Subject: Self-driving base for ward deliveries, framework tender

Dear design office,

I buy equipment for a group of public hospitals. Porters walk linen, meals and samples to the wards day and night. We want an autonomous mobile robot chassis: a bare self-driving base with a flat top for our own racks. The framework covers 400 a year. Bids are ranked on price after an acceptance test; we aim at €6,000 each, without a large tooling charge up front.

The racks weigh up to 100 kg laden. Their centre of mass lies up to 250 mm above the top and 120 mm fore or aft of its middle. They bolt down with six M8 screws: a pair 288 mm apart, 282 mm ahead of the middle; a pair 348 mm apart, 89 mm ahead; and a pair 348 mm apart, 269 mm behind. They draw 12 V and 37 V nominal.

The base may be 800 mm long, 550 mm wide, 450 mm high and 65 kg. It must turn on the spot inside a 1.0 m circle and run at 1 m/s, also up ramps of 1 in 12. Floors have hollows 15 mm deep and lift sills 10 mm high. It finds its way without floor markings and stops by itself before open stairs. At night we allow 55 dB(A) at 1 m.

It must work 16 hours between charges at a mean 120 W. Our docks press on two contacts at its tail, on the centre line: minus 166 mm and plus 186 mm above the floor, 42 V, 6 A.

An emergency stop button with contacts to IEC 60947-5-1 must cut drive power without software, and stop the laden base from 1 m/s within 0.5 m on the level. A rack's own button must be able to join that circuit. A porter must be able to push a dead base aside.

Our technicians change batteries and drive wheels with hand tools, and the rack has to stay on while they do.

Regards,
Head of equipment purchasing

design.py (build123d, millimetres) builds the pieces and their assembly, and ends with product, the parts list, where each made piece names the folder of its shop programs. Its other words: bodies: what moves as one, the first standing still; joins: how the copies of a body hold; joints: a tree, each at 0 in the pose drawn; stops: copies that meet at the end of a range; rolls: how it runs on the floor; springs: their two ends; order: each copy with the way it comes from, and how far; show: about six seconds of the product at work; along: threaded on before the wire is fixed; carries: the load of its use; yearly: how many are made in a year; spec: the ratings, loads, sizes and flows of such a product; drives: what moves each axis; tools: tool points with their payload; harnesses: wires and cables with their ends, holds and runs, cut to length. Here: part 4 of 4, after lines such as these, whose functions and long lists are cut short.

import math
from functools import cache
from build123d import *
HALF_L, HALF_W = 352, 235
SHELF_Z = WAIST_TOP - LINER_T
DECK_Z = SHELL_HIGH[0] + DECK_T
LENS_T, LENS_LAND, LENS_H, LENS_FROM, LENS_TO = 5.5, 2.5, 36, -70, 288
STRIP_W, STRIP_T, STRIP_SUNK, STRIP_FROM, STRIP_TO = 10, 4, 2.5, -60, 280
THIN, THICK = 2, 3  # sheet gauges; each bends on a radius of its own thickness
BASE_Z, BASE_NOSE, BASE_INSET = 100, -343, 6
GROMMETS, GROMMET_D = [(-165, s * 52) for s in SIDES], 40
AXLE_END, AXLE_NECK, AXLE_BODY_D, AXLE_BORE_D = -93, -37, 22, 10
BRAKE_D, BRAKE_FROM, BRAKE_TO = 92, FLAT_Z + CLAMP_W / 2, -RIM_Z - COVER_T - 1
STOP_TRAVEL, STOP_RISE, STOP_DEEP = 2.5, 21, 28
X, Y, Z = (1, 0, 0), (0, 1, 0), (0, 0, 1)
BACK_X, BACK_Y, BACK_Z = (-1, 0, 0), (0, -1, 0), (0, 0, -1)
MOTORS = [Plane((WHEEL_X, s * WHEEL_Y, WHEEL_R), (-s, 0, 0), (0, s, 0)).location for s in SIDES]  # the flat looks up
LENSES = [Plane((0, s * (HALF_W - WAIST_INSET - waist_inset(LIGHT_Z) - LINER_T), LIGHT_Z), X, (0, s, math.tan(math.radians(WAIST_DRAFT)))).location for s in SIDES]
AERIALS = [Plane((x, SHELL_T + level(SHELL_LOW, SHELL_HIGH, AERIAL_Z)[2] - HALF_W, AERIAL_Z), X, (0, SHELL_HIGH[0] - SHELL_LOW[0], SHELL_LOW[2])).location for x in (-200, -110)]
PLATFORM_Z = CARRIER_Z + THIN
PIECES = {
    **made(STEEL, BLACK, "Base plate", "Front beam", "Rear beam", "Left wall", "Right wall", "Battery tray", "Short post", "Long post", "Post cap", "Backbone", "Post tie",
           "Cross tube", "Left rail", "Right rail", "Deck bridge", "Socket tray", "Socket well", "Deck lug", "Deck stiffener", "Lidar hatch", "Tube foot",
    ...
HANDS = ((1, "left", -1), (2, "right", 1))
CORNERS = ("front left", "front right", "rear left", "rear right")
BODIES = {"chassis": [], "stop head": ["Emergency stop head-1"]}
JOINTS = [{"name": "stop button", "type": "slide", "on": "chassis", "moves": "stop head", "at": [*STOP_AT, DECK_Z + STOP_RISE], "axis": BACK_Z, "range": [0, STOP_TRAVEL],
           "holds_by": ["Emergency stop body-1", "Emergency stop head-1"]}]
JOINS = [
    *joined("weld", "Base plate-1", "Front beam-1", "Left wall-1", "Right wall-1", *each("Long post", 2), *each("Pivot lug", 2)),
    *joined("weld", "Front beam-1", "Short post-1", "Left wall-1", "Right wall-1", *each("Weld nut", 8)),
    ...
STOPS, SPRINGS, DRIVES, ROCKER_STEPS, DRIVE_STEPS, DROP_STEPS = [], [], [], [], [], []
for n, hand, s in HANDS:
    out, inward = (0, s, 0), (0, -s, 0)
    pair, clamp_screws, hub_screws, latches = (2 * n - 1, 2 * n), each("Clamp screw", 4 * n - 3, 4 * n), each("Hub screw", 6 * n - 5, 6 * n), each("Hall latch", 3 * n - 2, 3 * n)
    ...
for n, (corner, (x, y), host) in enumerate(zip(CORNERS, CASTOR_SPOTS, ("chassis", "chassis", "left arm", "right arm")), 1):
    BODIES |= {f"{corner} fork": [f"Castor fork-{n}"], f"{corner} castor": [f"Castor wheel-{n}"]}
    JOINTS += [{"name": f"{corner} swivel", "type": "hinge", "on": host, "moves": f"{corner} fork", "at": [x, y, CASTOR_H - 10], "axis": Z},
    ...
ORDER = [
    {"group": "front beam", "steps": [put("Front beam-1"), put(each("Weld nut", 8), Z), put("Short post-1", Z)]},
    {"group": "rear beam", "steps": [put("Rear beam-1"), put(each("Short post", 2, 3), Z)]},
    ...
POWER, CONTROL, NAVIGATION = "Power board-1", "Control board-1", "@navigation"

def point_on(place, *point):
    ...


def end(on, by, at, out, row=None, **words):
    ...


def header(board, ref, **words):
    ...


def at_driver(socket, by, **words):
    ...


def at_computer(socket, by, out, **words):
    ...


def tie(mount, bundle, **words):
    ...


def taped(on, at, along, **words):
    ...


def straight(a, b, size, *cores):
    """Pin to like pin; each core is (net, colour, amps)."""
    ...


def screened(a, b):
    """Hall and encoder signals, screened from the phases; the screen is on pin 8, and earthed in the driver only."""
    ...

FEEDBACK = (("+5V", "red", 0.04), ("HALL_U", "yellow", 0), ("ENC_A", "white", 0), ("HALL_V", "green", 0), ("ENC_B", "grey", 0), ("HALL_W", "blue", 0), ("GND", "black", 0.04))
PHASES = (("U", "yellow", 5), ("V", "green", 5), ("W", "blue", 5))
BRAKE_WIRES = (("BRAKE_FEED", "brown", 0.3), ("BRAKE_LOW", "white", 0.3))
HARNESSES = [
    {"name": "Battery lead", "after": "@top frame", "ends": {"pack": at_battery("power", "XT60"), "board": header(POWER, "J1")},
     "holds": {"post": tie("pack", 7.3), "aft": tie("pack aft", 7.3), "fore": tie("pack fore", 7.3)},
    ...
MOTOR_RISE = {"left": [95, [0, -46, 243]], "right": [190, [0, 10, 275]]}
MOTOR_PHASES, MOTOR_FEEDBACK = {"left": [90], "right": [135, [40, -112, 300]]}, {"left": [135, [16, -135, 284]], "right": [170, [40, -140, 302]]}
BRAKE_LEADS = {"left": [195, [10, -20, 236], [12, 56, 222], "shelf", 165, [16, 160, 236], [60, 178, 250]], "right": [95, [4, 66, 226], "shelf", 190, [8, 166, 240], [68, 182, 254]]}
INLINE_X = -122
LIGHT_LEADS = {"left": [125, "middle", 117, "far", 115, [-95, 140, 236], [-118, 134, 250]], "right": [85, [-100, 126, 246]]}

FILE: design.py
for n, hand, s in HANDS:
    motor, (lead, brake_lead, loom) = MOTORS[n - 1], [f"{hand.title()} {name}" for name in ("motor lead", "brake lead", "drive loom")]
    inline = {name: {"by": by, "at": [INLINE_X, s * y, BASE_Z - THICK - 7], "row": Y, "fitted_in_place": True, "keyed": f"sleeve marked {hand}"}
              for name, by, y in (("power", "MR30", 44), ("signals", "Micro-Fit 2x4", 60), ("coil", "Micro-Fit 2x1", 73))}
    plugs = {name: {**plug, "out": X, "mates": f"{loom}.{name}"} for name, plug in inline.items()}
    HARNESSES += [
        {"name": lead, "after": f"Hall pillar-{2 * n}",
         "ends": {"coils": end(f"Motor winding-{n}", "lead", point_on(motor, 0, -34, -13), Z, X), "halls": header(f"Hall and encoder board-{n}", "J1", out=[0, s, 0]),
                  "bore": {"by": "strip", "at": point_on(motor, 0, 0, -28), "along": Y, "body": f"{hand} arm"}, "power": plugs["power"], "signals": plugs["signals"]},
         "holds": {"seal": {"by": f"Lead sleeve-{n}", "at": point_on(motor, 0, 0, AXLE_END + 2), "along": Y}, "under": tie(f"{hand} under", 7.6, after=f"Clamp screw-{4 * n}")},
         "runs": [["coils", 44, point_on(motor, 0, -8, -13), "bore"], ["halls", 45, point_on(motor, 0, 9, -6), "bore"], ["bore", 64, "seal"],
                  {"via": ["seal", 120, [6, s * 52, 75], "under"], "cover": "braid"}, ["under", 60, "power"], ["under", 57, "signals"]],
         "wires": [*straight("coils", "power", "AWG18 silicone", *PHASES), *straight("halls", "bore", "AWG28 PTFE", *FEEDBACK)],
         "cables": [screened("bore", "signals")]},
        {"name": brake_lead, "after": f"Clamp screw-{4 * n}",
         "ends": {"brake": end(f"Brake body-{n}", "lead", point_on(motor, s * (BRAKE_D / 2 - 6), 0, BRAKE_FROM), (0, -s, 0), Z), "coil": plugs["coil"]},
         "holds": {"under": tie(f"{hand} brake", 4)},
         "runs": [{"via": ["brake", 95, [-22, s * 84, 74], "under", 60, "coil"], "cover": "sleeve"}],
         "wires": straight("brake", "coil", "AWG24 silicone", *BRAKE_WIRES)},
        {"name": loom, "after": "Board screw-6",
         "ends": {**{name: {**plug, "out": BACK_X, "mates": f"{brake_lead if name == 'coil' else lead}.{name}"} for name, plug in inline.items()},
                  "brake": header(POWER, f"J{9 + n}", keyed="both sockets are in parallel"),
                  **{name: at_driver(f"{hand} {name}", by, keyed=f"sleeve marked {hand}") for name, by in (("phases", "MR30"), ("feedback", "JST PH 8"))}},
         "holds": {"fork": {"at": [GROMMETS[n - 1][0] - 6, s * 52, BASE_Z + 10], "along": Z}, **{name: tie(f"{hand} {name}", 7.6) for name in ("foot", "rise", "top")},
                   "shelf": taped("Right wall-1", (7 - 4 * s, 112, SHELF_Z + 1.8), Y)},
         "runs": [["power", 48, "fork"], ["signals", 48, "fork"], ["coil", 55, "fork"],
                  {"via": ["fork", 122, [-145, s * 52, 133], "foot", 140, [-14, s * 48, 134], "rise", *MOTOR_RISE[hand], "top"], "cover": "braid"},
                  ["top", *MOTOR_PHASES[hand], "phases"], ["top", *MOTOR_FEEDBACK[hand], "feedback"], {"via": ["rise", *BRAKE_LEADS[hand], "brake"], "cover": "sleeve"}],
         "wires": [*straight("power", "phases", "AWG18 silicone", *PHASES), *straight("coil", "brake", "AWG24 silicone", *BRAKE_WIRES)],
         "cables": [screened("signals", "feedback")]},
        {"name": f"{hand.title()} light lead", "after": "@waist",
         "ends": {"strip": end(f"LED strip-{n}", "lead", point_on(LENSES[n - 1], STRIP_FROM + 16, 0, STRIP_SUNK - LENS_T - STRIP_T), (0, -s, 0), X),
                  "board": header(CONTROL, f"J{8 + n}", after=NAVIGATION, keyed="both sockets are in parallel")},
         "holds": {name: taped("Carrier-1", (x, y, PLATFORM_Z + 1.4), Y, after=NAVIGATION)
                   for name, x, y in ([("edge", -62, -138), ("middle", -62, -15), ("far", -62, 100)] if s < 0 else [("edge", -62, 140)])},
         "runs": [{"via": ["strip", 110, [-43, s * 182, 195], [-52, s * 165, 216], "edge"], "cover": "sleeve"}, ["edge", *LIGHT_LEADS[hand], "board"]],
         "wires": straight("strip", "board", "AWG24", ("+12V_CTL", "red", 0.2), ("LIGHTS", "black", 0.2))},
        {"name": f"Aerial lead {n}", "after": "Carrier nut-4",
         "ends": {"aerial": end(f"Aerial-{n}", "lead", point_on(AERIALS[n - 1], 0, 0, 2), Y), "computer": at_computer(f"aerial {n}", "SMA", BACK_Y, keyed="either aerial serves either socket")},
         "runs": [["aerial", 110, "computer"]], "cables": [{"kind": "coax", "d": 1.4, "from": "aerial", "to": "computer"}]}]


product = {
    "name": "Autonomous mobile robot chassis",
    "yearly": 400,
    "pieces": PIECES,
    "bodies": BODIES,
    "joins": JOINS,
    "joints": JOINTS,
    "stops": STOPS,
    "springs": SPRINGS,
    "drives": DRIVES,
    "tools": [{"on": "Deck-1", "at": [0, 0, DECK_Z], "payload_kg": 100}],
    "carries": [{"on": ["Deck-1"], "newtons": 1000}],
    "rolls": {"along": BACK_X, "wheels": [[f"{hand} wheel", f"Tyre-{n}"] for n, hand, _ in HANDS] + [[f"{corner} castor", f"Castor wheel-{n}"] for n, corner in enumerate(CORNERS, 1)]},
    "harnesses": HARNESSES,
    "order": ORDER,
    "show": [{"light": True, "seconds": 0.5},
             {"move": {"roll": 120, "front left swivel": 180, "front right swivel": -180}, "seconds": 1},
             {"move": {"roll": 700}, "seconds": 1.5},
             {"move": {"roll": 580, "front left swivel": 0, "front right swivel": 0, "rear left swivel": 180, "rear right swivel": -180}, "seconds": 1},
             {"move": {"roll": 0}, "seconds": 1.5},
             {"move": {"stop button": STOP_TRAVEL}, "seconds": 0.3}],
    "spec": {"size": [2 * HALF_L, 2 * HALF_W, DECK_Z + STOP_RISE], "grams": 56000, "volts": 37, "watts": 120, "run_hours": 16},
}
